We are a service company that counts stock in high-bay warehouses and builds and repairs its own field equipment. Today two people and a lift truck read pallet labels above head height. We need a small quadcopter drone that one pilot flies by radio along an aisle while it films the labels. The label picture has to stay steady and level as the aircraft leans, and to cover everything from the rack above to the pallet near the floor. The pilot also needs a live view ahead, whatever the label camera is looking at.

We will build a pilot series first. Our technicians assemble and mend the aircraft with hand tools and a soldering iron. Packs are changed between flights without tools. The price should be in the middle range: no toy, but no survey instrument either.

The label camera is already chosen, and our chargers and packs are 14.8 V lithium types with XT60 plugs.

| Item | Target or limit |
|---|---|
| Volume | 30 a year |
| Extra payload, flat, under the belly | 0.2 kg |
| Mass ready to fly, without payload | 2 kg at most |
| Size with rotors turning | 600 mm long, 800 mm wide, 250 mm high at most |
| Hover without payload | 15 minutes at about 200 W |
| Full thrust | at least twice the loaded weight |
| Label camera | 59 x 41 x 21 mm, 74 g, 5 V 2 W |
| Camera's view | from 25° up to 80° down |
| Camera kept level | through 20° of lean to either side |
| Landing | 0.5 m/s on a hard floor |
| Surroundings | indoors, dry, dusty |

**Design reasoning**

**Lift, and how big the rotors can be**

I start with a mass budget of 1.62 kg, of which the pack takes 0.4 kg. With the payload that is 1.82 kg, or 17.9 N, so each of four rotors must reach 9 N to give twice the weight. Hover time asks for large propellers, because hover power falls as the diameter grows. The 800 x 600 mm limit asks for small ones.

I settle on 254 mm propellers. The motors on each side stand 283 mm apart, which leaves 29 mm between the discs. A 279 mm propeller would leave 4 mm. A 229 mm one would need about 200 x 254/229 = 222 W, and cost more than a minute of flight.

At hover each rotor takes 0.064 N m at 5,300 rpm. That is 36 W at the shaft and 142 W for four, so about 200 W from the pack at 70% efficiency. A 2216 outrunner of 900 rpm/V is rated at 0.10 N m, with 0.20 N m for short peaks. Full thrust of 12.6 N needs 0.19 N m, so there is little left at the top. I buy these motors complete and balanced.

Four cells of 4 Ah hold 59 Wh. Fifteen minutes at 200 W uses 50 Wh and leaves 9 Wh in reserve.

**Where the camera goes**

A fixed camera would lean with the aircraft, so it needs powered roll and tilt. Under the belly, its corners sweep about 25 mm round the tilt axis. The legs would have to grow by some 50 mm, and the view upward would meet the aircraft's own nose. I put it at the nose instead, with the battery in the tail as its counterweight.

The front motors stand 445 mm apart and the rear ones 358 mm. This leaves 191 mm between the front discs, so none passes over either camera. The label camera's view is clear of the discs to about 70° on each side.

Two small gimbal motors drive the axes directly, at 0.02 N m each. There is no gear play to shake the picture, but the camera must be balanced. With 152 g on the roll axis, each millimetre of offset costs 1.5 mN m, so the yoke has slots that trim it by 1.5 mm each way. The tilt motor stands outside the yoke on the right. The whole gimbal is therefore set 27 mm to the right, and the lens ends up within 4 mm of the centreline.

The gimbal hangs on four silicone balls between a milled wall and a carrier. I estimate that it resonates below 70 Hz, while the rotors hover at 88 Hz. The balls calm the shake only if that is below 62 Hz (88/√2), and near 70 Hz they would magnify it. The resonance has to be measured, and softer balls fitted if it is too high. The weight ahead of the wall pulls on the upper balls with about 2.7 N each. A loose cable tie through each upper and lower pair catches the gimbal if they unbutton. Steel pins end the travel of both axes, so the wires cannot wind up.

**Two decks that are also the wiring**

The frame could be carbon plates with a separate distribution board, but that board would be one more layer to mount and wire. I make both decks from 1.6 mm FR4 circuit board. The lower one distributes battery power, and the upper one carries the gimbal controller and the video switch.

They stand 38 mm apart. The pack, its foam pad and the strap take 34.2 mm of that. Seven aluminium posts, the four arm roots and the gimbal wall hold the gap.

Each rotor's outlet has its own 25 A fuse, and there is none common to all four, so one blown fuse does not stop every motor, though a quadcopter cannot stay level on three and would fall. How the floor below is kept clear has to be settled with the buyer.

**Arms that are also legs**

An arm of bought tube would need a root clamp, a motor mount and a separate leg. At 120 arms a year a mould does not pay, so I print root, beam, motor pad and leg as one PA12 piece. Nylon alone is too soft: under 13 N its box section would bend about 4.5 mm. A bonded 8 mm square carbon tube, which ends 44 mm short of the motor's axis, brings that to about 0.8 mm. The tube gives 0.7 mm even if it works alone where it lies (13 x (170³ - 44³) / (3 x 120,000 x 254)), and the nylon beyond it 0.1 mm.

The root stands between the decks. The thrust moment of 2.3 N m leaves it as about 60 N in the plane of each deck, across the 38 mm gap.

For landing at 0.5 m/s with payload, the energy is 0.23 J. At an estimated 19 N/mm a foot, that means 47 N and 2.4 mm at each foot. The lowest fixed part, the tail lamp, is 7.9 mm off the floor.

**Radios, compass and cables**

Hover draws 14 A. One wire carrying that in the lower deck would put about 26 µT at the compass 109 mm above it, half the earth's field. I run plus and minus side by side and set the compass on an aluminium mast, 69 mm above the upper deck. The video transmitter stands on a printed tower, with its aerial clear of the decks.

The speed controllers are taped under the arms, in the air from the rotors. Their leads enter through an arch in each root, where a dab of silicone keeps strain off the solder. The main lead is 12 AWG, tied to the upper deck and taped to a post. Gimbal wires run in twisted groups, motor phases on the right, and video and sensor lines on the left.

**How the other pieces are made**

At 30 aircraft a year nothing earns a tool. The battery stop, video stand, camera cradle and sensor cover are printed in PA12 with the arms. Posts, mast fittings and tilt hub are turned in 6061; gimbal wall and carrier are milled from it. The yoke and the pilot camera's plate are cut from 5052 sheet, and the yoke is bent once.

**Building and mending it**

Arms with their motors are built on the bench and screwed to the lower deck. Then come posts, battery stop, flight controller, gimbal and pilot camera. The upper deck is held 45 mm above its place while three leads are plugged in, then screwed down. Mast and transmitter screw on from above, so they can be changed with the frame shut. Propellers go on with the aircraft dead. The battery slides in from behind to its stop, is strapped, and is plugged in last.

An arm is harder to change. Its supply leads are soldered and its controller is wider than the arch, so either the leads are unsoldered or the upper deck comes off.

**Against the brief**

- Volume: met; no piece needs a mould or a die.
- Size: met, at 534 x 699 mm over the discs and 195 mm to the aerial's tip. The guards must keep within what is left.
- Mass: to be tested. The budget is 1.62 kg, but a tally piece by piece comes nearer 1.8 kg, and guards may take all the rest.
- Thrust: to be tested. On paper, 50.4 N is 2.8 times the loaded weight on the budget, and 2.6 times on the tally. Guards bring that down to 2.3, and a pack for fifteen minutes to 2.1, which leaves little for error.
- Hover: missed on the tally. Fifteen minutes holds only at 1.62 kg. Power rises with mass to the power 1.5, so 1.8 kg gives about 13 minutes, and 2.0 kg with payload about 11. With guards it nears 2.0 kg even without payload, and a pack that restores the time would then weigh 0.65 kg (0.4 x (2.25/1.62)^1.5), break the mass limit at 2.25 kg and pull the tail down. Before release the buyer must choose between that mass, with the balance set anew, and flights of about 11 minutes.
- Payload: to be tested. The lift is there, but I give it no bracket. It has to be taped flat under the belly, and be no thicker than 9 mm, strap included, where it lies over screw heads. With tape alone the load could fall, so a 25 mm hook-and-loop strap backs it up. The strap runs under the load, and each end folds back through a slotted wing at the side of the lower deck. The slots stand 112 mm apart, which is the most that the load may measure across there.
- Supply: met, 14.8 V through an XT60 pair.
- Pack change: met without tools; two hook-and-loop straps and the XT60 pair open by hand.
- Hand tools: keys, an 8 mm spanner and a soldering iron do most of the work, but pressing in the stop pins and clinch nuts with a vice has to be tried.
- Radio: reach between steel racks is to be tested, also for the 25 mW picture link.
- Label camera: met; the cradle leaves 0.3 mm at each end, and 2 W at 5 V is 0.4 A, through a 0.75 A fuse.
- View: met in a level hover, with 30° up and 90° down between the stops. If the nose drops by more than 5°, the 25° upward is no longer reached. Before release the lean in flight must be measured, and the notch in the tilt hub lengthened by what is missing.
- Pilot's view ahead: met by a setting. It has a camera of its own, but the video switch sends only one picture at a time, and the label picture would hide the way ahead. I therefore set the flight controller to hold the switch on the pilot's camera, and give the radio no control over it; the label camera records its own film. Whether the pilot can keep the labels in frame without seeing them has to be tried.
- Levelling: met in travel. The stops allow 25° each way, and 23° at the worst trim. How steady the picture stays has to be tested.
- Landing: to be tested with guards and payload on, at about 2.2 kg and so 0.28 J.
- Dust: to be tested; the motor bearings have only their shields.
- Price: not costed; parts and hours must be priced, and the buyer asked for a figure.

Some weak spots stay open. On the ground the camera clears the floor by 17 mm at its worst tilt, less about 3.5 mm of sag, but at full roll as well it can touch. It must be levelled before landing; the gimbal controller has to do this by itself, or the legs must grow. The propellers have no guards, so people must keep out of the aisle. That still leaves the pilot exposed, so the discs must get guards before release, within 33 mm at each end, 50 mm at each side and the 0.2 kg left under the mass limit. Until then this need is missed. It has to be worked out how the arms hold the guards, how stiff they must be to keep off the blades in a knock, and what they take from the label camera's view. The pack has no cut-off, which would drop the aircraft; the flight controller lands it at 3.3 V a cell. Steel racks may still disturb the compass, so the flight controller must be shown to hold its heading there on its gyros.

The model that follows has no guards yet, and keeps the 4 Ah pack until the buyer has chosen.

design.py (build123d, millimetres) builds the pieces and their assembly, and ends with product, the parts list, where each made piece names the folder of its shop programs. Its other words: bodies: what moves as one, the first standing still; joins: how the copies of a body hold; joints: a tree, each at 0 in the pose drawn; stops: copies that meet at the end of a range; order: each copy with the way it comes from, and how far; show: about six seconds of the product at work; yearly: how many are made in a year; spec: the ratings, loads, sizes and flows of such a product; drives: what moves each axis; tools: tool points with their payload; balances: it walks, flies, swims or balances; harnesses: wires and cables with their ends, holds and runs, cut to length. Part 1 of 3:

FILE: design.py
"""Warehouse stock-taking quadcopter: two circuit-board decks, four arms with outrunners, and a two-axis camera gimbal. x is forward, y left."""
import math

from build123d import *


# Decks
DECK_T = 1.6
LOWER_TOP = 18
DECK_GAP = 38
LOWER_Z = LOWER_TOP - DECK_T
UPPER_Z = LOWER_TOP + DECK_GAP
UPPER_TOP = UPPER_Z + DECK_T
MID_Z = LOWER_TOP + DECK_GAP / 2
TAIL_X, TAIL_HALF = -170, 29.5
NOSE_X, NOSE_HALF = 120, 58
PRONG_X, PRONG_IN, PRONG_OUT = 154, 33, 70
WAIST = (15, 51)
EAR_R = 4.6
DECK_HOLE = 3.2
TAIL_SLOTS, TAIL_SLOT = [(-92, 15), (-92, -15)], (20, 5)
STRAP_XS, STRAP_W, STRAP_T, STRAP_Y = (-123, -65.5), 25, 1.2, 27
STRAP_SLOT, WING = (STRAP_W + 3, 2.4), (STRAP_W + 9, 67)
PAYLOAD_X, PAYLOAD_Y, PAYLOAD_WING = 5, 56, (STRAP_W + 9, 125)  # its slots lie outside the waist, clear of the copper
LEAD_TIE_X, LEAD_TIE_SLOT = -123, (6, 2)
STACK_X, STACK_PITCH, WIDE_PITCH = 26, 30.5, 45  # the standard 30.5 mm square of controller boards, twice, and the 45 mm square
BELLY_HOLE, BELLY_HOLE_D = (-13, 0), 6
NOSE_HOLES = [(90, -2), (108, -2), (108, -52)]
LAMP_HOLE, PUCK_HOLE, CABLE_HOLE_D = (-37, 9), (14, -36), 8
CLINCH_D, CLINCH_H, CLINCH_HOLE, CLINCH_SHANK = 6.3, 1.5, 4.2, 0.9  # M3 press-in nut
BATTERY_PADS, ESC_PADS = (-12, -26, -130), [(69, -31, -70), (69, 31, 70), (6, 36, 180), (6, -36, 180)]  # place, and heading of the leads
LOWER_SOCKETS = {"J6": (30, 38), "J7": (90, 26)}
UPPER_SOCKETS = {"J1": (46, 47), "J4": (42, -48), "J5": (110, 24), "J7": (16, 48.2)}  # under the deck, at its open edges
TOP_SOCKETS = {"J2": (116, -47), "J3": (116, 12), "J6": (78, -4)}  # on top of the deck
POST_D, POST_THREAD = 5, 8
POSTS = [(x, side * y) for x, y in ((-155, 29), (-93, 30), (-47, 37)) for side in (-1, 1)] + [(116, 45)]

# Arms, measured along the arm from the motor's axis
ARM_L = 175
ARMS = [(79, -58, -70), (79, 58, 70), (-28.5, 45, 130), (-28.5, -45, -130)]  # root and heading: front right, front left, rear left, rear right
ROOT_W, ROOT_T, ROOT_R = 30, 10, 22
TONGUE_L, TONGUE_W, TONGUE_R = 14, 24, 6
FOOT_SCREWS = [(-ARM_L, 11), (-ARM_L, -11)]
TOP_SCREWS = FOOT_SCREWS + [(-ARM_L - TONGUE_L, 8), (-ARM_L - TONGUE_L, -8)]
ARCH_W, ARCH_H = 14, 22
BEAM_H, BEAM_WAIST, BEAM_W, BEAM_END, BEAM_END_W = 12, -100, 26, -17, 36
BEAM_Z = UPPER_Z - BEAM_H
WIRE_SLOT_X, WIRE_SLOT = -32, (18, 11)
ARM_TAIL = -ARM_L - ROOT_T / 2 - TONGUE_L
SPAR_W, SPAR_BORE, SPAR_L, SPAR_BOND = 8, 6.5, 150, 0.15
CELL_FROM, CELL_TO, CELL_Y, CELL, POWDER_HOLE_D, POWDER_HOLES = -156, -48, 8.2, (5.6, 8.4), 4, 4
PAD_D, PAD_T, PAD_NECK, PAD_RELIEF = 41, 4, 38.5, 8.5
PAD_SLOT_Y, PAD_SLOT = 14.5, (8, 4)
PAD_Z = UPPER_Z - PAD_T
LEG_T, LEG_FOOT_T = 7.2, 5.6
FLARE_T, FLARE_Z, FLARE_X = 12, 20, -12.5  # the inner strut widens into the beam
LEG = [(-19, PAD_Z), (-16.5, 0), (-2.5, 0), (18, PAD_Z)]
LEG_WINDOWS = [[(-12.5, PAD_Z), (-12.2, 27.5), (4.6, 33), (12, PAD_Z)], [(-12, 21.5), (-11.5, 5.5), (-5.8, 5.5), (1.8, 26)]]
INSERT_D, INSERT_L, INSERT_HOLE = 4, 6, 7.8
M3_CLEAR, M2_CLEAR, M2_COUNTERBORE, M3_WASHER_T = 3.4, 2.4, 4.2, 0.5

# Rotor motors: catalogue 2216 outrunners, which come balanced, with adapter, washer and nut; measured up from the pad
MOTOR_D, MOTOR_H = 27.8, 34
MOTOR_HOLES = [(r * math.cos(math.radians(a)), r * math.sin(math.radians(a))) for r, a in ((8, 45), (9.5, 135), (8, 225), (9.5, 315))]  # standard 16 x 19 mount
BASE_T, SKIRT_H, SKIRT_BORE, NOTCH_W = 4, 7, 25, 9
TUBE_D, TUBE_H, TUBE_BORE, SHOULDER_D = 11, 25, 7.5, 12
BEARING_D, BEARING_W, INNER_RING_D = 9, 4, 5.6  # shielded 684 bearing
STATOR_D, STATOR_Z, STATOR_H, TEETH = 22, 9.5, 16, 12
POLES, AIR_GAP, MAGNET_ARC = 14, 0.4, 20
LEAD_X, LEAD_Z, LEAD_PITCH = -15, 5.6, 2.4
RING_Z, RING_TOP, RING_BORE = 7.5, 30, 25.8
CAP_Z, CAP_RIM, CAP_TOP_D, HUB_D, HUB_Z = 28.5, 31.5, 19, 8, 26
VENTS, VENT_R, VENT_D = 8, 10.3, 3.4
SHAFT_D, SHAFT_Z, SHAFT_TOP = 4, -2.4, 36
SHIM_T, CLIP_T, GROOVE_D, GROOVE_W = 0.3, 0.6, 3.2, 0.65  # DIN 6799 3.2
END_PLAY, BOND = 0.1, 0.05
ADAPTER_D, ADAPTER_H, STUD_D, STUD_PITCH, STUD_TOP, STUD_PLAIN = 17, 5, 5, 0.8, 19.7, 11
ADAPTER_SCREW_R, ADAPTER_SEAT, PILOT_DEPTH = 5.5, 2.5, 2.6
PROP_D, PROP_PITCH, PROP_HUB_D, PROP_HUB_H = 254, 114, 16, 7
BLADE = [(5, 10, 5), (14, 13, 3.6), (28, 21, 2.6), (48, 27, 2.2), (72, 26, 1.8), (96, 21, 1.4), (116, 14, 1.1), (PROP_D / 2, 5, 0.7)]  # radius, chord, thickness
WASHER_D, WASHER_T = 13, 1.2
NUT_D, NUT_H, NUT_BARREL, NUT_TIP_D, NUT_NOSE_R = 9.5, 12.5, 3, 2.4, 16
NUT_THREAD, NUT_DRILL, NUT_FLATS = 7.8, 9.1, 8
PROP_Z = MOTOR_H + ADAPTER_H
PROP_ANGLES = [173, 141, 35, -12]

# Bought electronics
ESC_X, ESC = -117.5, (57, 25, 7.5)
BULLET_X, BULLET_YS, BULLET_D, BULLET_SLEEVE_D = -68, (-6.5, 0, 6.5), 3.5, 5.4  # standard 3.5 mm bullet connectors
BULLET_SOCKET_L, BULLET_PLUG_L, BULLET_PIN_L = 15, 12, 7
TAPE_T = 1
BATTERY_X, BATTERY = -115, (140, 45, 32)
BATTERY_PAD = (110, 20)
STOP_SCREWS = [(-23, 16), (-23, -16)]
STOP, STOP_RIB_T, STOP_BOSS_D = (2.5, 34, 28), 2, 8
CONTROLLER_X, CONTROLLER, CONTROLLER_TAPE = 18, (45.5, 32.5, 18.5), (42, 24, 3)
CONTROLLER_PINS = {"M1": (1, -6, 3), "M2": (1, 6, 3), "M3": (1, 10, 3), "M4": (1, -10, 3), "tilt": (1, 2, 3), "view": (1, -2, 3), "lamp": (-1, 2, 4), "receiver": (-1, 10, 3)}  # end, y, pins
CONTROLLER_SIDES = {"supply": (-10, 1), "puck": (-4, -1)}  # x and side
LAMP_AT, LAMP, LENS_T = (-155, 4), (24, 25, 6.5), 1
RECEIVER_X, RECEIVER, SLEEVE_AT, SLEEVE_D, SLEEVE_L = -108, (41, 24, 11), (6, 5), 7, 24
ESC_Z = BEAM_Z - TAPE_T - ESC[2]
RECEIVER_Z = ESC_Z - TAPE_T - RECEIVER[2]
XT60_AT, XT60_SLOPE, XT60 = (-153, -38, 68), 17, (15.5, 8.2)  # XT60 plug
XT60_MALE_L, XT60_FEMALE_L, XT60_DEPTH, XT60_PITCH, XT60_SLEEVE_L = 16, 8, 8, 7.2, 16
XT60_PIN, XT60_PIN_L, XT60_GRIP = 3.5, 7, 0.04  # the split pins spring in their sockets
BALANCE_AT, BALANCE = (-223, 20, 53), (7.8, 5.7, 14.8)  # JST XH plug of five pins
TIE_W, TIE_T = 2.5, 1
AERIAL_TIE_X = -76

# Mast
MAST_X, MAST_D = -19, 4.5
FOOT_D, FOOT_T, FOOT_H, FOOT_SCREW_R, COLLAR_D, SOCKET_DEPTH = 26, 4.5, 23, 9.5, 7, 12
SEAT_D, SEAT_T, SEAT_H, SEAT_TOP = 30, 2, 22, 127
MAST_Z = UPPER_TOP + FOOT_H - SOCKET_DEPTH
MAST_L = round(SEAT_TOP - SEAT_H + SOCKET_DEPTH - MAST_Z, 1)
PUCK_D, PUCK_H = 48, 12

# Video transmitter
VIDEO_AT, VIDEO_Z, VIDEO = (103, -31), 97, (28, 10, 38)
STAND_WALL, STAND_BACK, STAND_BACK_T, STAND_FOOT_T, STAND_FOOT_W, STAND_DOOR = 2, 20, 3.5, 4, 8, (7, 9)
STAND_SCREWS = [(-10, 15), (5.5, 15), (-10, -11)]
STAND_DEPTH = VIDEO[1] + TAPE_T + STAND_BACK_T
STAND_Y = (STAND_DEPTH - VIDEO[1]) / 2
SMA_X, SMA_H, WHIP_L, WHIP_LEAN = -10, 13, 47, 10
VIDEO_TIE_Z = 99.5

# Pilot camera
PILOT_X, PILOT_Y, PILOT_PLATE_T, PILOT_PLATE_W = 148, 51, 1.5, 34
PILOT_TAB, PILOT_TAB_Y = 7, 9
PILOT, PILOT_SCREW_PITCH, PILOT_LENS_D, PILOT_SOCKET = (12, 30, 30), 24, 14, (-9, -7)

# Gimbal; its two axes cross at the centre of mass of what they turn
TILT_X, GIMBAL_Z = 177, 42.5
ROLL_Y = -27
ROLL_RANGE, TILT_RANGE = (-25, 25), (-30, 90)
WALL_X, WALL_SCREW_Y = 100, 25
WALL_BACK, WALL_FRONT, WEB_T, RAIL_H, RAIL_HALF, WALL_WINDOW_D = 96.5, 104.5, 2, 4.5, 29, 22
DAMPER_GRID = (48, 20)
DAMPERS = [(side * DAMPER_GRID[0] / 2, up * DAMPER_GRID[1] / 2) for up in (1, -1) for side in (-1, 1)]
DAMPER_D, DAMPER_L, DAMPER_NECK, DAMPER_HEAD, DAMPER_EAR_R = 13, 12, 6, (8.5, 1.5), 5
SAFETY_SLACK, SAFETY_DROP = 2, 0.8  # a safety tie stands off both heads of its dampers and lies on the floor of their bores
SAFETY_L = DAMPER_L + 2 * (WEB_T + DAMPER_HEAD[1] + SAFETY_SLACK)
CARRIER_X = WALL_FRONT + DAMPER_L
CARRIER_HOLES = [(y, z + MID_Z - GIMBAL_Z) for y, z in DAMPERS]
BOSS_D, BOSS_H, BOSS_BORE, PIN_BOSS_D = 21, 5, 10, 8
GIMBAL_MOTOR_D, GIMBAL_MOTOR_L, GIMBAL_BASE_T, GIMBAL_LEAD_Z, GIMBAL_SCREW_R, GIMBAL_BELL_SCREW_R = 26, 13, 3.5, 2, 8, 6
ROLL_MOTOR_X = CARRIER_X + WEB_T + BOSS_H
YOKE_X = ROLL_MOTOR_X + GIMBAL_MOTOR_L
YOKE_Y, YOKE_T, YOKE_W, YOKE_R, YOKE_TRIM = -56, 3, 16, 6, 1.5
PIN_D, PIN_HOLE = 3, 2.98  # ISO 2338 stop pins, pressed in
ROLL_PIN_R, ROLL_PIN_L, FORK_R, FORK_ANGLE = 17, 22, 20.5, 46
TILT_PIN_R, TILT_PIN_L, NOTCH_DEPTH, NOTCH_PLAY = 11, 8, 3.2, 0.3
TILT_SHAFT_D, TILT_SHAFT_L, TILT_FLAT, TILT_FLAT_L, SLIP = 4, 15, 1.5, 3.2, 0.02
TILT_HUB_D, TILT_HUB_T, TILT_HUB_GAP = 24, 6, 2.5
SPIGOT_D, SPIGOT_L, HUB_SCREW_R, HUB_SCREW_SEAT, SET_SCREW_L = 6.4, 4, 6.2, 2, 8
SMALL_INSERT_D, SMALL_INSERT_L = 3, 4

# Cradle, measured from the tilt axis at the middle of the camera's width
CAMERA_BACK, CAMERA_FLOOR, CAMERA = -10, -19, (21, 59, 41)
CAMERA_LENS, CAMERA_LENS_D, CAMERA_LENS_L, CAMERA_BUTTON, CAMERA_SOCKET = (14, 7.5), 22, 8, (-17, -6.5), (-14, 16)
CRADLE_T, CRADLE_PLAY, CRADLE_FRONT, CRADLE_BACK_TOP, CRADLE_LIP = 2, 0.3, 13.5, 10, 7
TRAY_SLOTS, TRAY_SLOT_W, TRAY_SLOT_PITCH = [(16, 22), (-19, 16)], 3.6, 7  # middle and length of each row of three
CHEEK_T, BRACE_T, BRACE_L = 4.5, 1.5, 24
CAMERA_STRAP_Y, CAMERA_STRAP_W = -3.5, 12
TIE_BRIDGE_Y = 7
SENSOR_AT, COVER, COVER_WALL, COVER_VENT = (-22.3, -4), (24, 27, 7), 1.2, (12, 1.5)
SENSOR, SENSOR_T, SENSOR_STAND, SENSOR_SCREWS, SENSOR_BOSS_D = (21, 24), 1, 1, [(-7, -8.7), (7, -8.7)], 5.2
SENSOR_SOCKET_Y, LINK_SOCKET_X = 4, 4.5
COVER_TOP = COVER[2] - SENSOR_STAND
CRADLE_BACK = CAMERA_BACK - CRADLE_T
CHEEK_Y = -CAMERA[1] / 2 - CRADLE_PLAY - CHEEK_T
CAMERA_Y = YOKE_Y + YOKE_T + TILT_HUB_GAP + TILT_HUB_T - CHEEK_Y
HUB_SEAT = Plane((0, CHEEK_Y, 0), (1, 0, 0), (0, 1, 0)).location
SENSOR_SEAT = Plane((CRADLE_BACK - BRACE_T - SENSOR_STAND, *SENSOR_AT), (0, -1, 0), (-1, 0, 0)).location

UP = (Align.CENTER, Align.CENTER, Align.MIN)
DOWN = (Align.CENTER, Align.CENTER, Align.MAX)
AHEAD = (Align.MIN, Align.CENTER, Align.CENTER)
FLIP = Rot(180, 0, 0)


def ring_of(radius, count, start=0):
    return [(radius * math.cos(a), radius * math.sin(a)) for a in (math.radians(start + 360 * k / count) for k in range(count))]


def frame(origin, x_dir, z_dir):
    return Plane(origin, x_dir, z_dir).location


def forward(x, y, z):
    """A place whose z points forward and whose y points up."""
    return frame((x, y, z), (0, 1, 0), (1, 0, 0))


ARM_AT = [Location((x, y, 0), (0, 0, heading)) * Pos(ARM_L, 0, 0) for x, y, heading in ARMS]


def on_arm(k, x, y, z=0):
    """A point of arm k in the aircraft's frame."""
    return [round(v, 3) for v in (ARM_AT[k] * Pos(x, y, z)).position]


def along_arm(k, x, y=0, z=0):
    return [round(a - b, 3) for a, b in zip(on_arm(k, x, y, z), on_arm(k, 0, 0))]


WALL_SCREWS = [(WALL_X, ROLL_Y + side * WALL_SCREW_Y) for side in (-1, 1)]
MAST_SCREWS = [(MAST_X + x, y) for x, y in ring_of(FOOT_SCREW_R, 4, 45)]
VIDEO_SCREWS = [(VIDEO_AT[0] + x, VIDEO_AT[1] + y) for x, y in STAND_SCREWS]
LOWER_ARM_SCREWS = [tuple(on_arm(k, *p)[:2]) for k in range(4) for p in FOOT_SCREWS]
UPPER_ARM_SCREWS = [tuple(on_arm(k, *p)[:2]) for k in range(4) for p in TOP_SCREWS]
LOWER_HOLES = LOWER_ARM_SCREWS + POSTS + WALL_SCREWS + STOP_SCREWS
UPPER_HOLES = UPPER_ARM_SCREWS + POSTS + WALL_SCREWS
CLINCH_NUTS = MAST_SCREWS + VIDEO_SCREWS
PLATED_HOLES = [*[(STACK_X + k * STACK_PITCH, side * STACK_PITCH / 2) for k in (-1, 0, 1) for side in (-1, 1)],
                *[(STACK_X + (STACK_PITCH + k * WIDE_PITCH) / 2, side * WIDE_PITCH / 2) for k in (-1, 1) for side in (-1, 1)], *NOSE_HOLES]
HUB_SCREWS = ring_of(HUB_SCREW_R, 3, 60)
PILOT_SLOTS = [(PILOT_X + PILOT_PLATE_T / 2, PILOT_Y + side * PILOT_TAB_Y) for side in (-1, 1)]


def half_section(points):
    """A closed outline of (radius, z) points, to be revolved about Z."""
    with BuildSketch(Plane.XZ) as section:
        with BuildLine():
            Polyline(*points, close=True)
        make_face()
    return section.sketch


def blind_thread(d, core, thread, drilled, z=0, way=1):
    """Half section of a tapped blind hole, with the point of its drill."""
    depths = [(0, 0), (d / 2, 0), (d / 2, thread), (core / 2, thread), (core / 2, drilled), (0, drilled + 0.3 * core)]
    return half_section([(r, z + way * depth) for r, depth in depths])


def polar(radius, angle):
    return ring_of(radius, 1, angle)[0]


def sector(radius, start, stop):
    with BuildSketch() as slice_:
        with BuildLine():
            Polyline(polar(radius, start), (0, 0), polar(radius, stop))
            CenterArc((0, 0), radius, start, stop - start)
        make_face()
    return slice_.sketch


def pin_way(inner, outer, start, stop):
    """The room that a stop pin sweeps between two angles, with its middle anywhere between two radii."""
    with BuildSketch() as way:
        add(sector(outer, start, stop))
        Circle(inner, mode=Mode.SUBTRACT)
        offset(amount=PIN_D / 2)
    return way.sketch


# ---------------------------------------------------------------- frame
def deck_outline(flare_x):
    """The outline that both decks share; the tail begins to widen at flare_x."""
    reach, half = -ARM_L + ROOT_T / 2 + 1, ROOT_W / 2 + 1
    rear_a, rear_b, front_a, front_b = (on_arm(k, reach, v)[:2] for k in (2, 1) for v in (half, -half))
    with BuildSketch() as deck:
        with BuildLine():
            for side in (1, -1):
                tail = [(TAIL_X, 0), (TAIL_X, 21), (TAIL_X + 11, TAIL_HALF), (flare_x, TAIL_HALF), rear_a, rear_b]
                Polyline(*[(x, side * y) for x, y in tail])
                ThreePointArc(*[(x, side * y) for x, y in (rear_b, WAIST, front_a)])
            Polyline((front_a[0], -front_a[1]), (front_b[0], -NOSE_HALF), (NOSE_X, -NOSE_HALF), (NOSE_X, PRONG_IN), (PRONG_X, PRONG_IN), (PRONG_X, PRONG_OUT),
                     (NOSE_X + 8, PRONG_OUT), (front_b[0], NOSE_HALF), tuple(front_a))
        make_face()
        fillet([v for v in deck.vertices() if abs(v.Y) > 1 and v.Y < PRONG_OUT - 0.1], 3)
        fillet([v for v in deck.vertices() if v.Y > PRONG_OUT - 0.1 and v.X < PRONG_X - 1], 40)
        fillet([v for v in deck.vertices() if v.Y > PRONG_OUT - 0.1 and v.X > PRONG_X - 1], 6)
        with Locations(*POSTS):
            Circle(EAR_R)
        with Locations(*TAIL_SLOTS):
            SlotOverall(*TAIL_SLOT, mode=Mode.SUBTRACT)
        with Locations(*PILOT_SLOTS):
            SlotOverall(PILOT_TAB + 1.4, PILOT_PLATE_T + 0.2, rotation=90, mode=Mode.SUBTRACT)
    return deck.sketch


def make_lower_deck():
    """The power board: structure and distribution in one."""
    with BuildPart() as deck:
        extrude(deck_outline(-51), DECK_T, dir=(0, 0, 1))
        with BuildSketch():  # a slotted wing on each side of both battery straps
            with Locations(*[(x, 0) for x in STRAP_XS]):
                RectangleRounded(*WING, 3)
            with Locations((PAYLOAD_X, 0)):  # and of the payload's strap
                RectangleRounded(*PAYLOAD_WING, 3)
        extrude(amount=DECK_T)
        with BuildSketch():
            with Locations(*[(x, side * (STRAP_Y + STRAP_SLOT[1] / 2)) for x in STRAP_XS for side in (1, -1)]):
                SlotOverall(*STRAP_SLOT)
            with Locations(*[(PAYLOAD_X, side * (PAYLOAD_Y + STRAP_SLOT[1] / 2)) for side in (1, -1)]):
                SlotOverall(STRAP_SLOT[0], STRAP_SLOT[1])
            with Locations(*TAIL_SLOTS):
                SlotOverall(*TAIL_SLOT)
        extrude(amount=DECK_T, mode=Mode.SUBTRACT)
        with Locations(*LOWER_HOLES, *PLATED_HOLES):
            Hole(DECK_HOLE / 2)
        with Locations(BELLY_HOLE):
            Hole(BELLY_HOLE_D / 2)
        with Locations(LAMP_HOLE):
            Hole(CABLE_HOLE_D / 2)
    return deck.part


def make_upper_deck():
    """The gimbal and video board. It is fitted parts down, so its y is the aircraft's -y."""
    outline = mirror(deck_outline(-64), Plane.XZ)
    with BuildPart() as deck:
        extrude(outline, DECK_T, dir=(0, 0, 1))
        with Locations(*[(x, -y) for x, y in UPPER_HOLES]):
            Hole(DECK_HOLE / 2)
        with Locations(*[(x, -y) for x, y in CLINCH_NUTS]):
            Hole(CLINCH_HOLE / 2)
        with Locations((PUCK_HOLE[0], -PUCK_HOLE[1])):
            Hole(CABLE_HOLE_D / 2)
        with BuildSketch():  # for the tie that keeps the power plug away from the propeller
            with Locations((LEAD_TIE_X, TAIL_HALF - 4)):
                SlotOverall(*LEAD_TIE_SLOT)
        extrude(amount=DECK_T, mode=Mode.SUBTRACT)
    return deck.part


def make_post():
    with BuildPart() as post:
        Cylinder(POST_D / 2, DECK_GAP, align=UP)
        chamfer(post.edges().filter_by(GeomType.CIRCLE), 0.2)
        for z, way in ((0, 1), (DECK_GAP, -1)):
            revolve(blind_thread(3, 2.5, POST_THREAD, POST_THREAD + 1.5, z, way), Axis.Z, mode=Mode.SUBTRACT)
    return post.part


def make_arm():
    """Root, closed box beam, motor pad and windowed leg in one piece; the origin is on the floor under the motor."""
    back, front = -ARM_L - ROOT_T / 2, -ARM_L + ROOT_T / 2
    tail, blend = ARM_TAIL, -6
    with BuildPart() as arm:
        # Side view of root and beam, trimmed to the waisted plan
        with BuildSketch(Plane.XZ) as side:
            Polygon((tail, UPPER_Z), (tail, BEAM_Z), (back, BEAM_Z), (back, LOWER_TOP), (front, LOWER_TOP), (front, BEAM_Z),
                    (BEAM_END, BEAM_Z), (BEAM_END, UPPER_Z), align=None)
            for corner, radius in (((front, BEAM_Z), ROOT_R), ((back, BEAM_Z), TONGUE_R), ((BEAM_END, BEAM_Z), 4)):
                fillet(side.vertices().sort_by_distance((*corner, 0))[0], radius)
        extrude(amount=PAD_D / 2, both=True)
        with BuildSketch():
            with BuildLine():
                for s in (1, -1):
                    Line((tail, s * TONGUE_W / 2), (back, s * ROOT_W / 2))
                    Spline((back, s * ROOT_W / 2), (BEAM_WAIST, s * BEAM_W / 2), (BEAM_END, s * BEAM_END_W / 2), (blend, s * PAD_NECK / 2))
                Line((tail, TONGUE_W / 2), (tail, -TONGUE_W / 2))
                Line((blend, PAD_NECK / 2), (blend, -PAD_NECK / 2))
            plan = make_face()
        extrude(amount=UPPER_Z + 1, dir=(0, 0, 1), mode=Mode.INTERSECT)
        fillet([e for e in arm.edges() if abs(e.center().Y) > 10 and e.center().X > front - 0.1 and e.center().Z < UPPER_Z - 0.1], 2)
        # Motor pad
        extrude(plan.moved(Pos(0, 0, PAD_Z)), PAD_T, dir=(0, 0, 1))
        with Locations((0, 0, PAD_Z)):
            Cylinder(PAD_D / 2, PAD_T, align=UP)
        # Leg, thinner toward the foot
        with BuildPart():
            with BuildSketch(Plane.XZ) as leg:
                Polygon(*LEG, align=None)
                fillet(leg.vertices().group_by(Axis.Y)[0], 4)
                for outline in LEG_WINDOWS:
                    with BuildSketch(mode=Mode.SUBTRACT) as window:
                        Polygon(*outline, align=None)
                        fillet([v for v in window.vertices() if v.Y < PAD_Z - 1], 2)
            extrude(amount=LEG_T, both=True)
            with BuildPart(mode=Mode.INTERSECT):
                with BuildSketch(Plane.YZ):
                    Polygon((-LEG_FOOT_T / 2, 0), (LEG_FOOT_T / 2, 0), (LEG_T / 2, PAD_Z), (-LEG_T / 2, PAD_Z), align=None)
                extrude(amount=PAD_D, both=True)
                with BuildSketch(Plane.YZ.offset(FLARE_X)):
                    flare = [(LEG_FOOT_T / 2, FLARE_Z), (FLARE_T / 2, BEAM_Z), (FLARE_T / 2, PAD_Z)]
                    Polygon(*flare, *[(-y, z) for y, z in reversed(flare)], align=None)
                extrude(amount=-FLARE_T)
        # A channel for the spar between two closed cells, which the powder leaves through holes on top
        with Locations((tail, 0, BEAM_Z + BEAM_H / 2)):
            Box(WIRE_SLOT_X - tail, SPAR_W + 2 * SPAR_BOND, SPAR_W + 2 * SPAR_BOND, align=AHEAD, mode=Mode.SUBTRACT)
        chamfer(arm.faces().sort_by(Axis.X)[0].inner_wires()[0].edges(), 0.5)
        with BuildSketch(Plane.YZ.offset(CELL_FROM)):
            with Locations((CELL_Y, BEAM_Z + BEAM_H / 2), (-CELL_Y, BEAM_Z + BEAM_H / 2)):
                RectangleRounded(*CELL, 1)
        extrude(amount=CELL_TO - CELL_FROM, mode=Mode.SUBTRACT)
        with Locations(((CELL_FROM + CELL_TO) / 2, 0, UPPER_Z)):
            with GridLocations((CELL_TO - CELL_FROM - 1.5 * POWDER_HOLE_D) / (POWDER_HOLES - 1), 2 * CELL_Y, POWDER_HOLES, 2):
                Hole(POWDER_HOLE_D / 2, BEAM_H / 2)
        # Ways for the wires: a slot behind the motor, an arch through the root and both its fillets
        with BuildSketch(Plane.XY.offset(BEAM_Z)):
            with Locations((WIRE_SLOT_X, 0)):
                SlotOverall(*WIRE_SLOT)
        extrude(amount=BEAM_H, mode=Mode.SUBTRACT)
        with BuildSketch(Plane.YZ.offset(back - TONGUE_R)):
            with Locations((0, LOWER_TOP)):
                SlotOverall(2 * ARCH_H, ARCH_W, rotation=90)
        extrude(amount=TONGUE_R + ROOT_T + ROOT_R, mode=Mode.SUBTRACT)
        # Motor screws, relief for the clip, and two cooling holes
        with BuildSketch(Plane.XY.offset(PAD_Z)):
            Circle(PAD_RELIEF / 2)
            with Locations(*MOTOR_HOLES):
                Circle(M3_CLEAR / 2)
            with Locations((0, PAD_SLOT_Y), (0, -PAD_SLOT_Y)):
                SlotOverall(*PAD_SLOT)
        extrude(amount=PAD_T, mode=Mode.SUBTRACT)
        # Holes for the heat-set inserts
        with Locations(*[(x, y, UPPER_Z) for x, y in TOP_SCREWS], *[(x, y, LOWER_TOP + INSERT_HOLE) for x, y in FOOT_SCREWS]):
            Cylinder(INSERT_D / 2, INSERT_HOLE, align=DOWN, mode=Mode.SUBTRACT)
    return arm.part


def make_spar():
    """Carbon tube, bonded into the arm with epoxy; it carries the beam's bending"""
    with BuildPart() as spar:
        with BuildSketch(Plane.YZ):
            RectangleRounded(SPAR_W, SPAR_W, 0.5)
            Circle(SPAR_BORE / 2, mode=Mode.SUBTRACT)
        extrude(amount=SPAR_L)
    return spar.part


# ---------------------------------------------------------------- rotor motor
def make_motor_base():
    with BuildPart() as base:
        seat, bore, tube = BEARING_D / 2, TUBE_BORE / 2, TUBE_D / 2
        revolve(half_section([(seat + 0.3, 0), (MOTOR_D / 2 - 0.5, 0), (MOTOR_D / 2, 0.5), (MOTOR_D / 2, SKIRT_H), (SKIRT_BORE / 2, SKIRT_H), (SKIRT_BORE / 2, BASE_T),
                              (SHOULDER_D / 2, BASE_T), (SHOULDER_D / 2, STATOR_Z), (tube, STATOR_Z), (tube, TUBE_H - 0.3), (tube - 0.3, TUBE_H), (seat + 0.3, TUBE_H),
                              (seat, TUBE_H - 0.3), (seat, TUBE_H - BEARING_W), (bore, TUBE_H - BEARING_W), (bore, BEARING_W), (seat, BEARING_W), (seat, 0.3)]), Axis.Z)
        with BuildSketch(Plane.XY.offset(BASE_T)):  # notches for air and for the leads
            with PolarLocations(SKIRT_BORE / 2, 4):
                Rectangle(6, NOTCH_W)
        extrude(amount=SKIRT_H, mode=Mode.SUBTRACT)
        with Locations(*MOTOR_HOLES):
            Hole(1.5)
    return base.part


def make_stator_core():
    with BuildPart() as core:
        with BuildSketch(Plane.XY.offset(STATOR_Z)):
            Circle(STATOR_D / 2)
            Circle(STATOR_D / 2 - 0.7, mode=Mode.SUBTRACT)
            with PolarLocations(STATOR_D / 2, TEETH, 180 / TEETH):
                Rectangle(3, 1.4, mode=Mode.SUBTRACT)
            with PolarLocations(8.5, TEETH):
                Rectangle(4.2, 1.6)
            Circle(6.8)
            Circle((TUBE_D + BOND) / 2, mode=Mode.SUBTRACT)
        extrude(amount=STATOR_H)
    return core.part


def make_winding():
    """Twelve coils, their cross connections and the sleeve where the leads leave."""
    with BuildPart() as winding:
        with BuildSketch(*[Plane(Rot(0, 0, 360 * k / TEETH) * frame((7, 0, STATOR_Z + STATOR_H / 2), (0, 1, 0), (1, 0, 0))) for k in range(TEETH)]):
            SlotOverall(STATOR_H + 4.4, 3.6, rotation=90)
            Rectangle(1.6, STATOR_H, mode=Mode.SUBTRACT)
        extrude(amount=3.1)
        revolve(half_section([(6.6, STATOR_Z - 2.8), (8.2, STATOR_Z - 2.8), (8.2, STATOR_Z - 1.6), (6.6, STATOR_Z - 1.6)]), Axis.Z)
        with BuildSketch(Plane.YZ.offset(LEAD_X)):
            with Locations((0, LEAD_Z)):
                SlotOverall(7.4, 2.6)
        extrude(amount=8)
    return winding.part


def tube(outer, inner, height):
    with BuildPart() as ring:
        Cylinder(outer / 2, height, align=UP)
        Hole(inner / 2)
    return ring.part


def make_outer_ring():
    return tube(BEARING_D, INNER_RING_D + 0.4, BEARING_W)


def make_inner_ring():
    return tube(INNER_RING_D, SHAFT_D, BEARING_W)


def make_shim():
    return tube(INNER_RING_D, SHAFT_D + 0.1, SHIM_T)


def make_clip():
    with BuildPart() as clip:
        with BuildSketch():
            Circle(3.5)
            Circle(GROOVE_D / 2, mode=Mode.SUBTRACT)
            Polygon((0, -1.3), (4, -1.5), (4, 1.5), (0, 1.3), align=None, mode=Mode.SUBTRACT)
        extrude(amount=CLIP_T)
    return clip.part


def make_shaft():
    r, groove = SHAFT_D / 2, GROOVE_D / 2
    with BuildPart() as shaft:
        revolve(half_section([(0, SHAFT_Z), (r - 0.3, SHAFT_Z), (r, SHAFT_Z + 0.3), (r, -SHIM_T - GROOVE_W), (groove, -SHIM_T - GROOVE_W), (groove, -SHIM_T), (r, -SHIM_T),
                              (r, SHAFT_TOP - 0.3), (r - 0.3, SHAFT_TOP), (0, SHAFT_TOP)]), Axis.Z)
    return shaft.part


def make_bell_cap():
    bore, spigot, nose = SHAFT_D / 2, RING_BORE / 2, TUBE_H + END_PLAY
    with BuildPart() as cap:
        revolve(half_section([(bore, nose), (INNER_RING_D / 2, nose), (INNER_RING_D / 2, HUB_Z), (HUB_D / 2, HUB_Z), (HUB_D / 2, CAP_Z), (spigot - 0.3, CAP_Z), (spigot, CAP_Z + 0.3),
                              (spigot, RING_TOP), (MOTOR_D / 2, RING_TOP), (MOTOR_D / 2, CAP_RIM), (CAP_TOP_D / 2, MOTOR_H), (bore + 0.3, MOTOR_H), (bore, MOTOR_H - 0.3)]), Axis.Z)
        with Locations(*ring_of(VENT_R, VENTS, 180 / VENTS)):
            Hole(VENT_D / 2)
        with Locations(*ring_of(ADAPTER_SCREW_R, 4, 45)):
            Hole(1)
    return cap.part


def make_flux_ring():
    with BuildPart() as ring:
        add(tube(MOTOR_D, RING_BORE, RING_TOP - RING_Z))
        chamfer(ring.edges().group_by(Axis.Z)[-1].sort_by(SortBy.RADIUS)[0], 0.2)
    return ring.part


def make_magnet():
    inner, outer = STATOR_D / 2 + AIR_GAP, (RING_BORE - BOND) / 2
    with BuildPart() as magnet:
        revolve(half_section([(inner, 0), (outer, 0), (outer, STATOR_H), (inner, STATOR_H)]), Axis.Z, MAGNET_ARC)
    return magnet.part


def make_prop_adapter():
    """Centred on the shaft's end; its stud is the standard 5 mm propeller seat with an M5 thread."""
    with BuildPart() as adapter:
        revolve(half_section([(0, 0), (ADAPTER_D / 2, 0), (ADAPTER_D / 2, ADAPTER_H), (STUD_D / 2, ADAPTER_H), (STUD_D / 2, STUD_TOP - 0.5), (STUD_D / 2 - 0.5, STUD_TOP), (0, STUD_TOP)]), Axis.Z)
        Cylinder((SHAFT_D + 0.1) / 2, PILOT_DEPTH, align=UP, mode=Mode.SUBTRACT)
        with Locations(*[(x, y, ADAPTER_H) for x, y in ring_of(ADAPTER_SCREW_R, 4, 45)]):
            CounterBoreHole(1.1, M2_COUNTERBORE / 2, ADAPTER_H - ADAPTER_SEAT)
    return adapter.part


def propeller(hand):
    """Two twisted blades; hand 1 turns anticlockwise seen from above."""
    with BuildPart() as prop:
        Cylinder(PROP_HUB_D / 2, PROP_HUB_H, align=UP)
        for way in (1, -1):
            for radius, chord, thick in BLADE:
                pitch = min(math.degrees(math.atan(PROP_PITCH / (2 * math.pi * radius))), 1.6 * radius, 27)
                with BuildSketch(Plane((way * radius, 0, PROP_HUB_H / 2), (0, way, 0), (way, 0, 0))):
                    foil = [(0.5, 0), (0.3, 0.5), (-0.1, 0.5), (-0.5, 0), (-0.1, -0.3), (0.3, -0.45)]
                    with BuildLine():
                        Spline(*[Vector(hand * u * chord, v * thick).rotate(Axis.Z, hand * pitch) for u, v in foil], periodic=True)
                    make_face()
            loft()
        Hole((STUD_D + 0.1) / 2)
    return prop.part


def make_propeller_ccw():
    return propeller(1)


def make_propeller_cw():
    return propeller(-1)


def make_prop_washer():
    return tube(WASHER_D, STUD_D + 0.2, WASHER_T)


def make_cone_nut():
    with BuildPart() as nut:
        with BuildSketch(Plane.XZ):
            with BuildLine():
                Polyline((NUT_TIP_D / 2, NUT_H), (0, NUT_H), (0, 0), (NUT_D / 2, 0), (NUT_D / 2, NUT_BARREL))
                RadiusArc((NUT_D / 2, NUT_BARREL), (NUT_TIP_D / 2, NUT_H), -NUT_NOSE_R)
            make_face()
        revolve(axis=Axis.Z)
        revolve(blind_thread(STUD_D, 4.2, NUT_THREAD, NUT_DRILL), Axis.Z, mode=Mode.SUBTRACT)
        Box(2 * NUT_D, NUT_FLATS, NUT_H, align=UP, mode=Mode.INTERSECT)  # flats for an 8 mm spanner, 1 N m
    return nut.part


# ---------------------------------------------------------------- supply and flight electronics
def cased(size, radius):
    """A bought unit's case with rounded edges, standing on z = 0."""
    with BuildPart() as case:
        Box(*size, align=UP)
        fillet(case.edges(), radius)
    return case.part


def foam_pad(length, width, thickness):
    with BuildPart() as pad:
        with BuildSketch():
            RectangleRounded(length, width, 2)
        extrude(amount=thickness)
    return pad.part


def make_long_tape():
    return foam_pad(RECEIVER[0] - 3, RECEIVER[1] - 4, TAPE_T)


def make_lamp_tape():
    return foam_pad(LAMP[0] - 2, LAMP[1] - 2, TAPE_T)


def make_controller_tape():
    return foam_pad(*CONTROLLER_TAPE)


def make_video_tape():
    return foam_pad(VIDEO[0] - 3, STAND_BACK - 3, TAPE_T)


def make_battery_pad():
    return foam_pad(*BATTERY_PAD, TAPE_T)


def make_speed_controller():
    """A board with heat plate and capacitor in a shrink sleeve, and three sleeved 3.5 mm bullet sockets on short stiff leads."""
    with BuildPart() as esc:
        add(cased(ESC, 2.4))
        with Locations((ESC[0] / 2 - 3, 0, 0)):  # the sleeve steps in beyond the heat plate
            Box(10, ESC[1], 1, align=UP, mode=Mode.SUBTRACT)
        with Locations(*[forward(BULLET_X - ESC_X, y, ESC[2] / 2) for y in BULLET_YS]):
            Cylinder(1.45, BULLET_X - ESC_X, align=DOWN)
            Cylinder(BULLET_SLEEVE_D / 2, BULLET_SOCKET_L, align=DOWN)
            Cylinder(BULLET_D / 2, BULLET_PIN_L + 0.5, align=DOWN, mode=Mode.SUBTRACT)
    return esc.part


def make_bullet_plug():
    with BuildPart() as plug:
        Cylinder(BULLET_SLEEVE_D / 2, BULLET_PLUG_L, align=UP)
        chamfer(plug.edges().sort_by(Axis.Z)[-1], 1)
        Cylinder(BULLET_D / 2, BULLET_PIN_L, align=DOWN)
        chamfer(plug.edges().sort_by(Axis.Z)[0], 0.6)
    return plug.part


def make_battery():
    with BuildPart() as battery:
        add(cased(BATTERY, 4))
        with BuildSketch(*[Plane.YZ.offset(side * BATTERY[0] / 2) for side in (1, -1)]):  # the shrink sleeve is open at both ends
            with Locations((0, BATTERY[2] / 2)):
                RectangleRounded(BATTERY[1] - 10, BATTERY[2] - 10, 8)
        extrude(amount=0.4, both=True, mode=Mode.SUBTRACT)
    return battery.part


def make_battery_stop():
    """A ribbed wall that the pack is pushed up to; it sets the balance and shields the electronics"""
    x = BATTERY_X + BATTERY[0] / 2
    with BuildPart() as stop:
        with BuildSketch(Plane.YZ.offset(x)) as wall:
            Rectangle(*STOP[1:], align=(Align.CENTER, Align.MIN))
            fillet(wall.vertices().group_by(Axis.Y)[-1], 3)
        extrude(amount=STOP[0])
        for screw_x, y in STOP_SCREWS:
            with BuildSketch(Plane.XZ.offset(-y)):
                Polygon((x, 0), (screw_x, 0), (screw_x, INSERT_L - 2), (x, STOP[2] - 6), align=None)
            extrude(amount=STOP_RIB_T / 2, both=True)
        with Locations(*STOP_SCREWS):
            Cylinder(STOP_BOSS_D / 2, INSERT_HOLE, align=UP)
            Hole(INSERT_D / 2)
    return stop.part


def band(outline, width, thickness):
    """A closed strap or tie round an outline in the YZ plane, its width along X."""
    with BuildPart() as loop:
        with BuildSketch(Plane.YZ):
            Polygon(*outline, align=None)
            offset(amount=thickness)
            Polygon(*outline, align=None, mode=Mode.SUBTRACT)
        extrude(amount=width / 2, both=True)
    return loop.part


def make_battery_strap():
    half, top = BATTERY[1] / 2, LOWER_TOP + TAPE_T + BATTERY[2]
    side = [(STRAP_Y, LOWER_Z), (STRAP_Y, LOWER_TOP), (half, top - 2.3), (half - 2.3, top)]
    return band(side + [(-y, z) for y, z in reversed(side)], STRAP_W, STRAP_T)


def make_payload_strap():
    """Drawn without a load, flat under the belly; each end folds back round the outer bar of its slot."""
    inner, outer = PAYLOAD_Y + STRAP_SLOT[1], PAYLOAD_WING[1] / 2
    with BuildPart() as strap:
        with BuildSketch(Plane.YZ):
            with Locations((0, LOWER_Z - STRAP_T / 2)):
                Rectangle(2 * outer, STRAP_T)
            with Locations(*[(side * (inner + outer) / 2, LOWER_Z + DECK_T / 2) for side in (1, -1)]):
                Rectangle(outer - inner + 2 * STRAP_T, DECK_T + 2 * STRAP_T)
                Rectangle(outer - inner, DECK_T, mode=Mode.SUBTRACT)
        extrude(amount=STRAP_W / 2, both=True)
    return strap.part


def cable_tie(width, height):
    with BuildPart() as tie:
        add(band([(-width / 2, 0), (width / 2, 0), (width / 2, height), (-width / 2, height)], TIE_W, TIE_T))
        with Locations((0, width / 2 - 1.5, -TIE_T / 2)):
            Box(4.5, 4.5, 4, align=DOWN)
    return tie.part


def make_arm_tie():
    """Round the beam, the bullet sockets and the sleeve of the main aerial."""
    half, y, z = BEAM_W / 2 + 0.7, SLEEVE_AT[0], RECEIVER_Z + SLEEVE_AT[1]
    socket = [(BULLET_YS[0] + u, ESC_Z + ESC[2] / 2 + v) for u, v in (polar(BULLET_SLEEVE_D / 2, a) for a in (215, 230))]
    sleeve = [(y + u, z + v) for u, v in (polar(SLEEVE_D / 2 + 0.04, a) for a in range(230, 351, 20))]
    with BuildPart() as tie:
        add(band([(-half, BEAM_Z + 1), *socket, *sleeve, (half, BEAM_Z + 1), (half, UPPER_Z), (-half, UPPER_Z)], TIE_W, TIE_T))
        with Locations((0, 0, UPPER_Z + TIE_T / 2)):
            Box(4.5, 4.5, 4, align=UP)
    return tie.part


def make_receiver_tie():
    return cable_tie(BEAM_W + 0.4, BEAM_H + 2 * TAPE_T + ESC[2] + RECEIVER[2])


def make_video_tie():
    return cable_tie(STAND_DEPTH, VIDEO[0])


def make_flight_controller():
    with BuildPart() as case:
        add(cased(CONTROLLER, 2))
        with Locations((0, 0, CONTROLLER[2])):
            Box(CONTROLLER[0] - 12, CONTROLLER[1] - 6, 0.4, align=DOWN, mode=Mode.SUBTRACT)
        for way, y, pins in CONTROLLER_PINS.values():  # servo sockets, 2.54 pitch
            with Locations((way * CONTROLLER[0] / 2, y, CONTROLLER[2] / 2)):
                Box(12, 2.7, 2.54 * pins + 0.2, mode=Mode.SUBTRACT)
        with Locations(*[(x, side * CONTROLLER[1] / 2, CONTROLLER[2] / 2) for x, side in CONTROLLER_SIDES.values()]):  # JST GH sockets of four pins
            Box(6.4, 6, 4.4, mode=Mode.SUBTRACT)
    return case.part


def make_receiver():
    with BuildPart() as receiver:
        add(cased(RECEIVER, 1.2))
        with Locations(frame((RECEIVER[0] / 2, *SLEEVE_AT), (0, 1, 0), (1, 0, 0))):  # sleeve of the main aerial
            Cylinder(SLEEVE_D / 2, SLEEVE_L, align=UP)
    return receiver.part


def make_lamp():
    with BuildPart() as lamp:
        with BuildSketch():
            RectangleRounded(*LAMP[:2], 1.5)
        extrude(amount=LAMP[2])
        with Locations((-LAMP[0] / 2, 0, LAMP[2] / 2)):  # micro USB socket for set-up
            Box(10, 7.5, 2.6, mode=Mode.SUBTRACT)
    return lamp.part


def make_lamp_lens():
    with BuildPart() as lens:
        with BuildSketch():
            RectangleRounded(*LAMP[:2], 1.5)
        extrude(amount=LENS_T)
        chamfer(lens.edges().group_by(Axis.Z)[0], 0.5)
    return lens.part


def xt60_section(inset):
    """Standard XT60: plus at the square side, which is up here, and minus at the chamfered side."""
    with BuildSketch(Plane.YZ) as section:
        Rectangle(XT60[1] - 2 * inset, XT60[0] - 2 * inset)
        chamfer(section.vertices().group_by(Axis.Y)[0], 2.4 - inset / 2)
    return section.sketch


def xt60_contacts(d):
    with BuildSketch(Plane.YZ.offset(XT60_DEPTH)) as contacts:
        with GridLocations(0, XT60_PITCH, 1, 2):
            Circle(d / 2)
    return contacts.sketch


def make_power_plug():
    """The aircraft's half of the XT60 pair; its mouth is at x = 0."""
    with BuildPart() as plug:
        extrude(xt60_section(0), XT60_MALE_L)
        extrude(xt60_section(0.8), XT60_DEPTH, mode=Mode.SUBTRACT)
        extrude(xt60_contacts(XT60_PIN + XT60_GRIP), -XT60_PIN_L)
    return plug.part


def make_battery_plug():
    with BuildPart() as plug:
        extrude(xt60_section(0), -XT60_FEMALE_L)
        extrude(xt60_section(0.9), XT60_DEPTH)
        extrude(xt60_contacts(XT60_PIN), -XT60_DEPTH, mode=Mode.SUBTRACT)
        with Locations(*[(-x, side * XT60[1] / 2, 1) for x in (2, 4, 6) for side in (1, -1)]):  # finger ribs
            Box(0.9, 0.8, 9, mode=Mode.SUBTRACT)
    return plug.part


def make_balance_plug():
    with BuildPart() as plug:
        Box(*BALANCE, align=(Align.MAX, Align.CENTER, Align.CENTER))
        with Locations(*[(-BALANCE[0], 0, 2.5 * k) for k in range(-2, 3)]):
            Box(8, 1.2, 1.2, mode=Mode.SUBTRACT)
    return plug.part


# ---------------------------------------------------------------- mast and radio
def collar_profile(d, thickness, height):
    """(diameter, z) of a collar and its flange, from the mouth down."""
    return [(COLLAR_D - 1.2, height), (COLLAR_D, height - 2), (COLLAR_D, thickness + 1.5), (COLLAR_D + 3, thickness), (d - 1, thickness), (d, thickness - 0.5)]


def socket_flange(d, thickness, height):
    """Half section of a flange with a collar that takes the mast."""
    bore, floor = MAST_D / 2 + BOND, height - SOCKET_DEPTH
    return half_section([(0, 0), (0, floor), (bore, floor), (bore, height), *[(across / 2, z) for across, z in collar_profile(d, thickness, height)], (d / 2, 0)])


def make_mast_foot():
    with BuildPart() as foot:
        revolve(socket_flange(FOOT_D, FOOT_T, FOOT_H), Axis.Z)
        with Locations(*ring_of(FOOT_SCREW_R, 4, 45)):
            Hole(M3_CLEAR / 2)
    return foot.part


def make_mast_seat():
    with BuildPart() as seat:
        revolve(socket_flange(SEAT_D, SEAT_T, SEAT_H), Axis.Z)
    return seat.part


def make_mast():
    with BuildPart() as mast:
        Cylinder(MAST_D / 2, MAST_L, align=UP)
    return mast.part


def make_puck():
    r = PUCK_D / 2
    with BuildPart() as puck:
        with BuildSketch(Plane.XZ):
            with BuildLine():
                Polyline((r - 8, PUCK_H), (0, PUCK_H), (0, 0), (r - 7, 0))
                RadiusArc((r - 7, 0), (r, 4), -9)
                Polyline((r, 4), (r - 0.4, 4), (r - 0.4, 4.4), (r, 4.4), (r, 7))  # seam between the shells
                RadiusArc((r, 7), (r - 8, PUCK_H), -9)
            make_face()
        revolve(axis=Axis.Z)
        with PolarLocations(r - 4.5, 3, 90):  # wells of its screws
            Cylinder(1.7, 2.5, align=UP, mode=Mode.SUBTRACT)
    return puck.part


def make_video_transmitter():
    with BuildPart() as case:
        add(cased(VIDEO, 1.2))
        with Locations((SMA_X, 0, VIDEO[2])):  # SMA socket, 1/4-36
            Cylinder(6.35 / 2, 7, align=UP)
    return case.part


def make_aerial_nut():
    with BuildPart() as nut:
        with BuildSketch():
            RegularPolygon(4, 6, major_radius=False)
        extrude(amount=SMA_H - 5)
        Cylinder(3, SMA_H - 2, align=UP)
        Cylinder(6.35 / 2, 5, align=UP, mode=Mode.SUBTRACT)
    return nut.part


def make_aerial_whip():
    with BuildPart() as whip:
        for z, d in ((0, 5.5), (8, 4.5), (12, 2.8), (WHIP_L, 2.6)):
            with BuildSketch(Plane.XY.offset(z)):
                with Locations((-z * math.tan(math.radians(WHIP_LEAN)), 0)):
                    Circle(d / 2)
        loft(ruled=True)
    return whip.part


def make_video_stand():
    """A hollow tower that lifts the transmitter and its aerial clear of the decks; the cable runs down inside it."""
    height = VIDEO_Z - UPPER_TOP
    with BuildPart() as stand:
        with BuildSketch():
            with Locations((0, STAND_Y)):
                RectangleRounded(VIDEO[0], STAND_DEPTH, 1)
        extrude(amount=height + STAND_BACK)
        with Locations((0, 0, height)):
            Box(VIDEO[0], VIDEO[1] + 2 * TAPE_T, STAND_BACK, align=UP, mode=Mode.SUBTRACT)
        with BuildSketch():  # three feet
            for x, y in STAND_SCREWS:
                with Locations((x, y / 2)):
                    SlotCenterToCenter(abs(y), STAND_FOOT_W, rotation=90)
        extrude(amount=STAND_FOOT_T)
        with BuildSketch():
            with Locations((0, (STAND_WALL + TAPE_T) / 2)):
                RectangleRounded(VIDEO[0] - 2 * STAND_WALL, VIDEO[1] + TAPE_T - STAND_WALL, 1)
        extrude(amount=height, mode=Mode.SUBTRACT)
        with BuildSketch(Plane.YZ):  # the cable and its plug leave through a door at the back
            with Locations(((STAND_WALL + TAPE_T) / 2, 0)):
                SlotOverall(2 * STAND_DOOR[1], STAND_DOOR[0], rotation=90)
        extrude(amount=-VIDEO[0], mode=Mode.SUBTRACT)
        with Locations(*STAND_SCREWS):
            Hole(M3_CLEAR / 2)
    return stand.part


# ---------------------------------------------------------------- pilot camera
def make_pilot_plate():
    with BuildPart() as plate:
        with BuildSketch():
            RectangleRounded(PILOT_PLATE_W, DECK_GAP - 0.1, 1.5)
            with Locations((PILOT_TAB_Y, 0), (-PILOT_TAB_Y, 0)):
                RectangleRounded(PILOT_TAB, DECK_GAP + 2 * DECK_T, 0.5)
            Circle(PILOT_LENS_D / 2 + 1, mode=Mode.SUBTRACT)
            with GridLocations(PILOT_SCREW_PITCH, PILOT_SCREW_PITCH, 2, 2):
                Circle(M2_CLEAR / 2, mode=Mode.SUBTRACT)
        extrude(amount=PILOT_PLATE_T)
    return plate.part

def make_pilot_camera():
    with BuildPart() as camera:
        with BuildSketch():
            RectangleRounded(*PILOT[1:], 2)
        extrude(amount=-PILOT[0])
        revolve(half_section([(0, 0), (6, 0), (6, 10), (PILOT_LENS_D / 2, 10), (PILOT_LENS_D / 2, 15), (5.5, 15), (4, 14), (0, 14.5)]), Axis.Z)  # M12 lens
        with GridLocations(PILOT_SCREW_PITCH, PILOT_SCREW_PITCH, 2, 2):
            Hole(1, 5)
        with Locations((*PILOT_SOCKET, -PILOT[0])):  # JST GH socket of three pins
            Box(5.2, 4.4, 3, align=UP, mode=Mode.SUBTRACT)
    return camera.part


# ---------------------------------------------------------------- gimbal
def make_gimbal_wall():
    """Stands between the decks. Its z is the aircraft's x, from the middle of the front face."""
    with BuildPart() as wall:
        Box(2 * RAIL_HALF, DECK_GAP, WALL_FRONT - WALL_BACK, align=DOWN)
        with Locations((0, 0, -WEB_T)):  # leaves a rail above and below
            Box(4 * RAIL_HALF, DECK_GAP - 2 * RAIL_H, WALL_FRONT - WALL_BACK, align=DOWN, mode=Mode.SUBTRACT)
        Hole(WALL_WINDOW_D / 2)
        with Locations(*DAMPERS):
            Hole(DAMPER_NECK / 2)
        with Locations(*[(side * WALL_SCREW_Y, 0, WALL_X - WALL_FRONT) for side in (1, -1)]):
            Cylinder(1.5, DECK_GAP, rotation=(90, 0, 0), mode=Mode.SUBTRACT)
    return wall.part


def make_damper():
    head_r, head_t = DAMPER_HEAD[0] / 2, DAMPER_HEAD[1]
    half, neck = DAMPER_L / 2, DAMPER_NECK / 2
    with BuildPart() as damper:
        with BuildSketch(Plane.XZ):
            with BuildLine():
                for s in (1, -1):
                    Polyline(*[(r, s * z) for r, z in ((head_r, half - 1), (head_r, half), (neck, half), (neck, half + WEB_T), (head_r, half + WEB_T),
                                                       (head_r - 1, half + WEB_T + head_t), (1.8, half + WEB_T + head_t), (1.8, half - 1.2))])
                ThreePointArc((head_r, half - 1), (DAMPER_D / 2, 0), (head_r, 1 - half))
                ThreePointArc((1.8, half - 1.2), (DAMPER_D / 2 - 2, 0), (1.8, 1.2 - half))
            make_face()
        revolve(axis=Axis.Z)
    return damper.part


def make_safety_tie():
    """A loose loop through the bores of an upper and a lower damper; it catches the gimbal if they unbutton"""
    return cable_tie(DAMPER_GRID[1] - TIE_T, SAFETY_L)


def carrier_boss():
    """The roll motor's seat, with a nose for the stop pin."""
    with BuildSketch() as boss:
        Circle(BOSS_D / 2)
        with Locations((ROLL_PIN_R, 0)):
            Circle(PIN_BOSS_D / 2)
        flank = math.degrees(math.acos((BOSS_D - PIN_BOSS_D) / 2 / ROLL_PIN_R))
        (x, y), (u, v) = polar(BOSS_D / 2, flank), polar(PIN_BOSS_D / 2, flank)
        Polygon((x, -y), (ROLL_PIN_R + u, -v), (ROLL_PIN_R + u, v), (x, y), align=None)
    return boss.sketch


def make_gimbal_carrier():
    """Floats on the dampers, 4 mm from both decks; the roll motor stands free on its boss. Its origin is on the motor's seat."""
    with BuildPart() as carrier:
        with BuildSketch(Plane.XY.offset(-BOSS_H - WEB_T)) as plate:
            with Locations((0, MID_Z - GIMBAL_Z)):
                RectangleRounded(*(pitch + 2 * DAMPER_EAR_R for pitch in DAMPER_GRID), DAMPER_EAR_R)
        extrude(amount=WEB_T)
        extrude(carrier_boss(), BOSS_H, dir=(0, 0, -1))
        extrude(plate.sketch, WEB_T + BOSS_H, mode=Mode.INTERSECT)
        Hole(BOSS_BORE / 2)
        with Locations(*ring_of(GIMBAL_SCREW_R, 4, 45)):
            Hole(M2_CLEAR / 2)
        with Locations((ROLL_PIN_R, 0)):
            Hole(PIN_HOLE / 2)
        with Locations(*CARRIER_HOLES):
            Hole(DAMPER_NECK / 2)
    return carrier.part


def make_gimbal_stator():
    """Base, bearing tube and wound stack of a 2206 gimbal motor."""
    r = GIMBAL_MOTOR_D / 2
    with BuildPart() as stator:
        revolve(half_section([(2.02, 0), (r - 0.5, 0), (r, 0.5), (r, GIMBAL_BASE_T), (5, GIMBAL_BASE_T), (5, 4.2), (10.6, 4.2), (10.6, 9), (2.02, 9)]), Axis.Z)
        with Locations(*ring_of(GIMBAL_SCREW_R, 4, 45)):
            Cylinder(1, GIMBAL_BASE_T, align=UP, mode=Mode.SUBTRACT)
    return stator.part


def gimbal_bell(shaft_end):
    r, top, shaft = GIMBAL_MOTOR_D / 2, GIMBAL_MOTOR_L, (TILT_SHAFT_D - SLIP) / 2
    with BuildPart() as bell:
        revolve(half_section([(0, shaft_end), (shaft - 0.3, shaft_end), (shaft, shaft_end + 0.3), (shaft, 9.05), (3, 9.05), (3, top - GIMBAL_BASE_T), (11, top - GIMBAL_BASE_T),
                              (11, 4), (r, 4), (r, top - 1.5), (r - 1.5, top), (3.5, top), (3.5, top - 0.6), (shaft, top - 0.6), (shaft, top - 0.2), (0, top - 0.2)]), Axis.Z)
        with Locations(*[(x, y, top) for x, y in ring_of(GIMBAL_BELL_SCREW_R, 4, 45)]):
            Hole(1, GIMBAL_BASE_T)
    return bell.part


def make_roll_bell():
    return gimbal_bell(1)


def make_tilt_bell():
    with BuildPart() as bell:
        add(gimbal_bell(-TILT_SHAFT_L))
        with Locations((TILT_FLAT, 0, -YOKE_T - TILT_HUB_GAP - TILT_HUB_T / 2)):  # the set screw's flat lies between two shoulders, so the hub cannot walk off
            Box(2, TILT_SHAFT_D, TILT_FLAT_L, align=AHEAD, mode=Mode.SUBTRACT)
    return bell.part


def yoke_roll_end():
    """A disc whose slots trim the balance in roll, and a fork that ends the roll at the carrier's pin."""
    with BuildSketch() as end_:
        add(sector(FORK_R, -FORK_ANGLE, FORK_ANGLE))
        fillet(end_.vertices().group_by(Axis.X)[-1], 1.5)
        add(pin_way((GIMBAL_MOTOR_D + PIN_D) / 2, FORK_R, *ROLL_RANGE), mode=Mode.SUBTRACT)
        Circle(GIMBAL_MOTOR_D / 2)
        with Locations(*ring_of(GIMBAL_BELL_SCREW_R, 4, 45)):
            SlotCenterToCenter(2 * YOKE_TRIM, M2_CLEAR, mode=Mode.SUBTRACT)
    return end_.sketch
